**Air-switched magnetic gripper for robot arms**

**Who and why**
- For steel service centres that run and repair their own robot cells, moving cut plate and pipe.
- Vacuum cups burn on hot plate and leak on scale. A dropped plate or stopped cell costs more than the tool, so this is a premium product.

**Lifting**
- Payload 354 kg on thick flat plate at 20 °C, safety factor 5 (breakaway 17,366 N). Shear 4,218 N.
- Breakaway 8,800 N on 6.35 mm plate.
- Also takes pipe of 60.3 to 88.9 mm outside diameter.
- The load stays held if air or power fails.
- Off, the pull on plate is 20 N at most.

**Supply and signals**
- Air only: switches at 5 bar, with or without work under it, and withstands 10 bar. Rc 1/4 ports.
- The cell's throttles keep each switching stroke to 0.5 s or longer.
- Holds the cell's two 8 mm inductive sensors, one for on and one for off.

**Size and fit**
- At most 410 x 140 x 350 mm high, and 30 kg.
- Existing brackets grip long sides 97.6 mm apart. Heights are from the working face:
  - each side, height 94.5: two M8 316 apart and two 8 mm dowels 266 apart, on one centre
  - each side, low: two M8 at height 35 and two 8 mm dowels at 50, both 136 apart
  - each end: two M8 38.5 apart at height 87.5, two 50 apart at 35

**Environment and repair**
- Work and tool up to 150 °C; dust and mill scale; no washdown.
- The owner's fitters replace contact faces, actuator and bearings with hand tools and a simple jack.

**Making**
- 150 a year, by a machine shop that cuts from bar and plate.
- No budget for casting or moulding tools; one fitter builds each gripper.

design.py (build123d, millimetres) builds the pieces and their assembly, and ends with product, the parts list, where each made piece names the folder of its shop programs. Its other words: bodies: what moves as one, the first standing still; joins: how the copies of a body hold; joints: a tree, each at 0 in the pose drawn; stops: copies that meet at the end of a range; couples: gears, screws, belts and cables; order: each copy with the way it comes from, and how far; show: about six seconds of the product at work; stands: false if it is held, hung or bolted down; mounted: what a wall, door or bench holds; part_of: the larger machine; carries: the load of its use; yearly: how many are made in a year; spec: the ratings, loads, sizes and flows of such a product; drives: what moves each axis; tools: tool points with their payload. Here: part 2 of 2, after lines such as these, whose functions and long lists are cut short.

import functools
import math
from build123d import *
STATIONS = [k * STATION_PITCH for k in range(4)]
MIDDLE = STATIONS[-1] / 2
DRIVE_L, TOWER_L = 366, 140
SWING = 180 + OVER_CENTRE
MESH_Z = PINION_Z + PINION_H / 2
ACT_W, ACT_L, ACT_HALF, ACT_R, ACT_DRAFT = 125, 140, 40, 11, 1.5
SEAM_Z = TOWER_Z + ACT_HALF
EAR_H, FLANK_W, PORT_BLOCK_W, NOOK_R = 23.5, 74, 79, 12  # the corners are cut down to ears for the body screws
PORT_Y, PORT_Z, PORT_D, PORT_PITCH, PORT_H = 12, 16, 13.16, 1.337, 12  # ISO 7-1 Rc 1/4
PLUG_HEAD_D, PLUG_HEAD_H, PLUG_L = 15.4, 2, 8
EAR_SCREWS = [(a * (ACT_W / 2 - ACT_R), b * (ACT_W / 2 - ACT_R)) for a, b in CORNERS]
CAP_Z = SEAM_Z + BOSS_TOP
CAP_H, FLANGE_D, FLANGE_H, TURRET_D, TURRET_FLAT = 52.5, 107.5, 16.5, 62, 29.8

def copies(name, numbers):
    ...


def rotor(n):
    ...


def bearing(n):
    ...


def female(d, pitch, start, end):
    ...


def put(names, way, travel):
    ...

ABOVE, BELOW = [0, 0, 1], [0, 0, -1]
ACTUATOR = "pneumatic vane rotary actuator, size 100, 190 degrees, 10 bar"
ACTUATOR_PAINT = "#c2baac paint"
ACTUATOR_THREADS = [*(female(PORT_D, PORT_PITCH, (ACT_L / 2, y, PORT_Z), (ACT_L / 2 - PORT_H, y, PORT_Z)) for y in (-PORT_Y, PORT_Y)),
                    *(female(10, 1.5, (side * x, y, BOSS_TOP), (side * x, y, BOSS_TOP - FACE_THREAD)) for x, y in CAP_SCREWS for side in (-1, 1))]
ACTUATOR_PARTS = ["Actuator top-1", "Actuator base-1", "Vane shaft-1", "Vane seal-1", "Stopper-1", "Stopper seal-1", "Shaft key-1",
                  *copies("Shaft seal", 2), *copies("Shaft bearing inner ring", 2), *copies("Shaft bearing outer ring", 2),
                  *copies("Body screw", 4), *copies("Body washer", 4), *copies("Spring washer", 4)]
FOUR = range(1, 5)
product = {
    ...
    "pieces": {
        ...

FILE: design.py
        "Rotor magnet": {"bought": "NdFeB N42SH disc magnet 70 x 21.5, diametric, countersunk, with drive grooves", "material": "NdFeB", "finish": "nickel", "grams": 608},
        "Actuator top": {"bought": ACTUATOR, "material": "aluminium A380", "finish": ACTUATOR_PAINT, "grams": 1170, "threads": ACTUATOR_THREADS},
        "Actuator base": {"bought": ACTUATOR, "material": "aluminium A380", "finish": ACTUATOR_PAINT, "grams": 1175,
                          "threads": ACTUATOR_THREADS + [female(10, 1.5, (x, y, 0), (x, y, EAR_H)) for x, y in EAR_SCREWS]},
        "Vane shaft": {"bought": ACTUATOR, "material": "steel C45", "finish": "steel", "grams": 1270},
        "Vane seal": {"bought": ACTUATOR, "material": "rubber FKM", "finish": "black rubber", "grams": 4},
        "Stopper": {"bought": ACTUATOR, "material": "PPS-GF40", "finish": "#d8d2c0 plastic", "grams": 250},
        "Stopper seal": {"bought": ACTUATOR, "material": "rubber FKM", "finish": "black rubber", "grams": 6},
        "Shaft seal": {"bought": ACTUATOR, "material": "rubber FKM", "finish": "black rubber", "grams": 1},
        "Shaft bearing inner ring": {"bought": ACTUATOR, "material": "bearing steel 100Cr6", "finish": "steel", "grams": 8},
        "Shaft bearing outer ring": {"bought": ACTUATOR, "material": "bearing steel 100Cr6", "finish": "steel", "grams": 14},
        "Shaft key": {"bought": ACTUATOR, "material": "steel C45", "finish": "steel", "grams": 15},
        "Bearing inner ring": {"bought": "BEARING 6805"},
        "Bearing outer ring": {"bought": "BEARING 6805"},
        "Well seal": {"bought": "ORING 55x3", "material": "rubber FKM"},
        "Magnet screw": {"bought": "ISO10642 M6x30", "finish": "stainless steel"},  # austenitic A4, so non-magnetic; 2 N m only, as the magnet is brittle
        "Hub screw": {"bought": "ISO7380 M6x10"},
        "Housing dowel": {"bought": "ISO2338 6x40"},
        "Shoe screw": {"bought": "ISO7380 M8x16", "finish": "zinc steel"},
        "Plate screw": {"bought": "ISO7380 M5x12"},
        "Deck screw": {"bought": "ISO4762 M8x50", "finish": "blackened steel"},
        "Tower screw": {"bought": "ISO4762 M8x70", "finish": "blackened steel"},
        "Actuator screw": {"bought": "ISO4762 M8x100", "finish": "zinc steel"},
        "Body screw": {"bought": ACTUATOR, "material": "bolt steel 23MnB4", "finish": "zinc steel", "grams": 39,
                       "threads": [{"male": True, "d": 10, "pitch": 1.5, "from": [0, 0, -13], "to": [0, 0, -45]}]},
        "Body washer": {"bought": ACTUATOR, "material": "mild steel S235", "finish": "zinc steel", "grams": 2},
        "Spring washer": {"bought": ACTUATOR, "material": "spring steel", "finish": "zinc steel", "grams": 2},
        "Port plug": {"bought": "socket plug R 1/4, seal-coated", "material": "steel C45", "finish": "blackened steel", "grams": 9,
                      "threads": [{"male": True, "d": PORT_D, "pitch": PORT_PITCH, "from": [0, 0, 0], "to": [0, 0, -PLUG_L]}]},
        "Cap screw": {"bought": "countersunk socket screw DIN 7991 M10x30", "material": "bolt steel 23MnB4", "finish": "zinc steel", "grams": 22,
                      "threads": [{"male": True, "d": 10, "pitch": 1.5, "from": [0, 0, -5.5], "to": [0, 0, -30]}]},
        "Coupling screw": {"bought": "ISO4026 M6x6"},
        "Collar screw": {"bought": "ISO4026 M5x16"},
        "Target screw": {"bought": "ISO4017 M6x12", "finish": "zinc steel"},
        "Sensor screw": {"bought": "ISO4026 M3x5", "finish": "blackened steel"},
    },
    "bodies": {
        "frame": ["Magnet housing-1", "Drive housing-1"],
        "rotor 1": [*rotor(1), "Vane shaft-1", "Vane seal-1", "Shaft key-1", *copies("Shaft bearing inner ring", 2), "Coupling-1", "Coupling screw-1",
                    "Target collar-1", "Target screw-1", "Collar screw-1"],
        **{f"rotor {n}": rotor(n) for n in (2, 3, 4)},
    },
    # The glue of magnets and keys is an epoxy for 180 C. The bottom discs grow more than their seats, and are bedded 0.1 thick in neutral-cure silicone for 200 C.
    # Keys, ledges and shoes hold the magnets and discs without the glue.
    # Every screw that the shop drives, but the sensors' set screws, gets threadlocker for 180 C
    "joins": [
        *([f"Fixed magnet-{n}", "Magnet housing-1", "glue"] for n in FOUR),
        *([f"Bottom disc-{n}", "Magnet housing-1", "glue"] for n in FOUR),
        *([f"Magnet key-{n}", f"Fixed magnet-{n}", "glue"] for n in FOUR),
        *([f"Bearing inner ring-{n + row}", f"Pinion-{n}", "press"] for n in FOUR for row in (0, 4)),
        *([f"Shaft bearing inner ring-{n}", "Vane shaft-1", "press"] for n in (1, 2)),
        ["Shaft bearing outer ring-1", "Actuator top-1", "press"],
        ["Shaft bearing outer ring-2", "Actuator base-1", "press"],
        *([name, "Magnet housing-1", "press"] for name in copies("Housing dowel", 2)),
    ],
    "joints": [
        {"name": "switch", "type": "hinge", "on": "frame", "moves": "rotor 1", "at": [0, 0, MESH_Z], "axis": [0, 0, 1], "range": [0, SWING]},
        *({"name": f"rotor {n}", "type": "hinge", "on": "frame", "moves": f"rotor {n}", "at": [STATIONS[n - 1], 0, MESH_Z], "axis": [0, 0, 1],
           "range": [0, SWING] if n % 2 else [-SWING, 0]} for n in (2, 3, 4)),
    ],
    "stops": [{"joint": "switch", "at": end, "between": ["Vane shaft-1", "Stopper-1"]} for end in (0, SWING)],
    "couples": [{"follows": f"rotor {n}", "drive": drive, "ratio": -1, "between": [f"Pinion-{n}", f"Pinion-{n - 1}"]} for n, drive in ((2, "switch"), (3, "rotor 2"), (4, "rotor 3"))],
    # The upper open port switches on, the lower one off. Rated is at 5 bar, peak at 10; the cell's throttles keep a swing to 0.5 s or longer.
    # Magnets and friction take 10.5 N m (1.8 bar) on 6.35 mm plate, 22.5 N m (3.8 bar) on 1.5 mm sheet, and 28 N m (4.7 bar) with no work under the shoes.
    # The steel pinions lie over both pole walls and carry some of the flux that thin work can't take; that keeps these torques down.
    # The tool has no electrics: the user's two 24 V inductive sensors are clamped in the cap and bring their own leads.
    "drives": [{"joint": "switch", "by": ["Actuator base-1", "Vane shaft-1"], "rated": 30, "peak": 60, "speed": 360, "brake": False}],
    "tools": [{"on": "Pole shoe-1", "at": [MIDDLE, 0, 0], "payload_kg": 354}],
    "order": [
        {"put": ["Magnet housing-1"]},
        put(copies("Housing dowel", 2), ABOVE, 30),
        # A brass jack, up through the open bore, lets each fixed magnet down; the epoxy is put only below the bore's step.
        *(step for n in FOUR for step in (
            {"group": f"fixed magnet {n}", "steps": [{"put": [f"Fixed magnet-{n}"]}, put([f"Magnet key-{n}"], [1, 0, 0], 15)]},
            put([f"@fixed magnet {n}"], ABOVE, 60))),
        put(copies("Bottom disc", 4), BELOW, 15),
        put(copies("Separator", 4), ABOVE, 40),
        # Each rotor is let down on the jack's rod and settles at off, its stem along the row. All that follows goes together in that position.
        *(step for n in FOUR for step in (
            {"group": f"hub {n}", "steps": [{"put": [f"Hub-{n}"]}, put([f"Rotor magnet-{n}"], BELOW, 15), put([f"Magnet screw-{n}"], BELOW, 40)]},
            put([f"@hub {n}"], ABOVE, 40))),
        put(["Bearing plate-1"], ABOVE, 40),
        put(copies("Plate screw", 6), ABOVE, 25),
        # The pinions go on one by one, in the open. Both ways that one fits its stem are in time.
        *(step for n in FOUR for step in (
            {"group": f"pinion {n}", "steps": [{"put": [f"Pinion-{n}"]}, put(bearing(n), BELOW, 15), put(bearing(n + 4), ABOVE, 15)]},
            put([f"@pinion {n}"], ABOVE, 30))),
        put(copies("Hub screw", 4), ABOVE, 30),
        # Teeth and sockets are greased for life, with 30 g of PTFE-thickened grease for 180 C; flange sealant goes round the gear room and the screw holes, and stops 5 short of the vent.
        # The dowels enter the drive housing before the bearings do. It comes off again without disturbing the timing.
        put(["Drive housing-1"], ABOVE, 40),
        put(copies("Deck screw", 6), ABOVE, 70),
        put(copies("Tower screw", 4), ABOVE, 130),
        put(["Well seal-1"], ABOVE, 25),
        {"group": "actuator", "steps": [
            {"put": ACTUATOR_PARTS},
            put(copies("Port plug", 2), [1, 0, 0], 20),
            put(["Coupling-1"], BELOW, 45),
            put(["Coupling screw-1"], [-1, 0, 0], 20)]},
        # With the vane on its off stop, the coupling's stem lies along the row like its socket.
        put(["@actuator"], ABOVE, 110),
        put(copies("Actuator screw", 4), ABOVE, 120),
        put(["Target collar-1"], ABOVE, 35),
        put(["Collar screw-1"], [1, 0, 0], 25),
        put(["Target screw-1"], ABOVE, 15),
        put(["Sensor cap-1"], ABOVE, 45),
        put(copies("Cap screw", 3), ABOVE, 75),
        put(copies("Sensor screw", (1, 2)), [-1, 0, 0], 15),
        put(copies("Sensor screw", (3, 4)), [1, 0, 0], 15),
        put(copies("Pole shoe", 2), BELOW, 20),
        put(copies("Shoe screw", 10), BELOW, 30),
    ],
    "show": [{"move": {"switch": SWING}, "seconds": 1.5}, {"move": {"switch": SWING}, "seconds": 1}, {"move": {"switch": 0}, "seconds": 1.5},
             {"move": {"switch": SWING}, "seconds": 1}, {"move": {"switch": 0}, "seconds": 1}],
    "carries": [{"on": copies("Pole shoe", 2), "newtons": 3470}],
    "stands": False,  # bolted to the robot's bracket in use; set down, it also stands on its shoes
    "mounted": ["Drive housing-1"],
    "part_of": "robot arm",
    "spec": {"size": [DRIVE_L, ACT_W, CAP_Z + CAP_H], "grams": 26050,
             # Each rotor is loaded as with no work under the shoes, the worst case; on 1.5 mm sheet it takes 5.4 N m.
             "work": [{"drive": "switch", "by": "fluid", "out": f"rotor {n}", "travel": SWING, "newtons": 7000, "rated": 30000} for n in (2, 3, 4)],
             "loads": [{"joint": "switch", "newton_metres": 60}, {"in": "Actuator base-1", "bar": 10}, {"on": "Pole shoe-1", "newtons": 4218, "way": [1, 0, 0]},
                       {"on": "Magnet housing-1", "newtons": 17366, "way": BELOW}],
             # No air passes through: "out" lies in the chamber that the port fills, and "shut" is the vane lying on the stopper
             "flows": [{"of": "air", "bar": 10, "in": [ACT_L / 2 - 2, side * PORT_Y, SEAM_Z + side * PORT_Z], "out": [-20, side * 30, SEAM_Z],
                        "open": {"switch": SWING / 2}, "shut": {"switch": shut}, "bore": 5} for side, shut in ((1, 0), (-1, SWING))]},
}
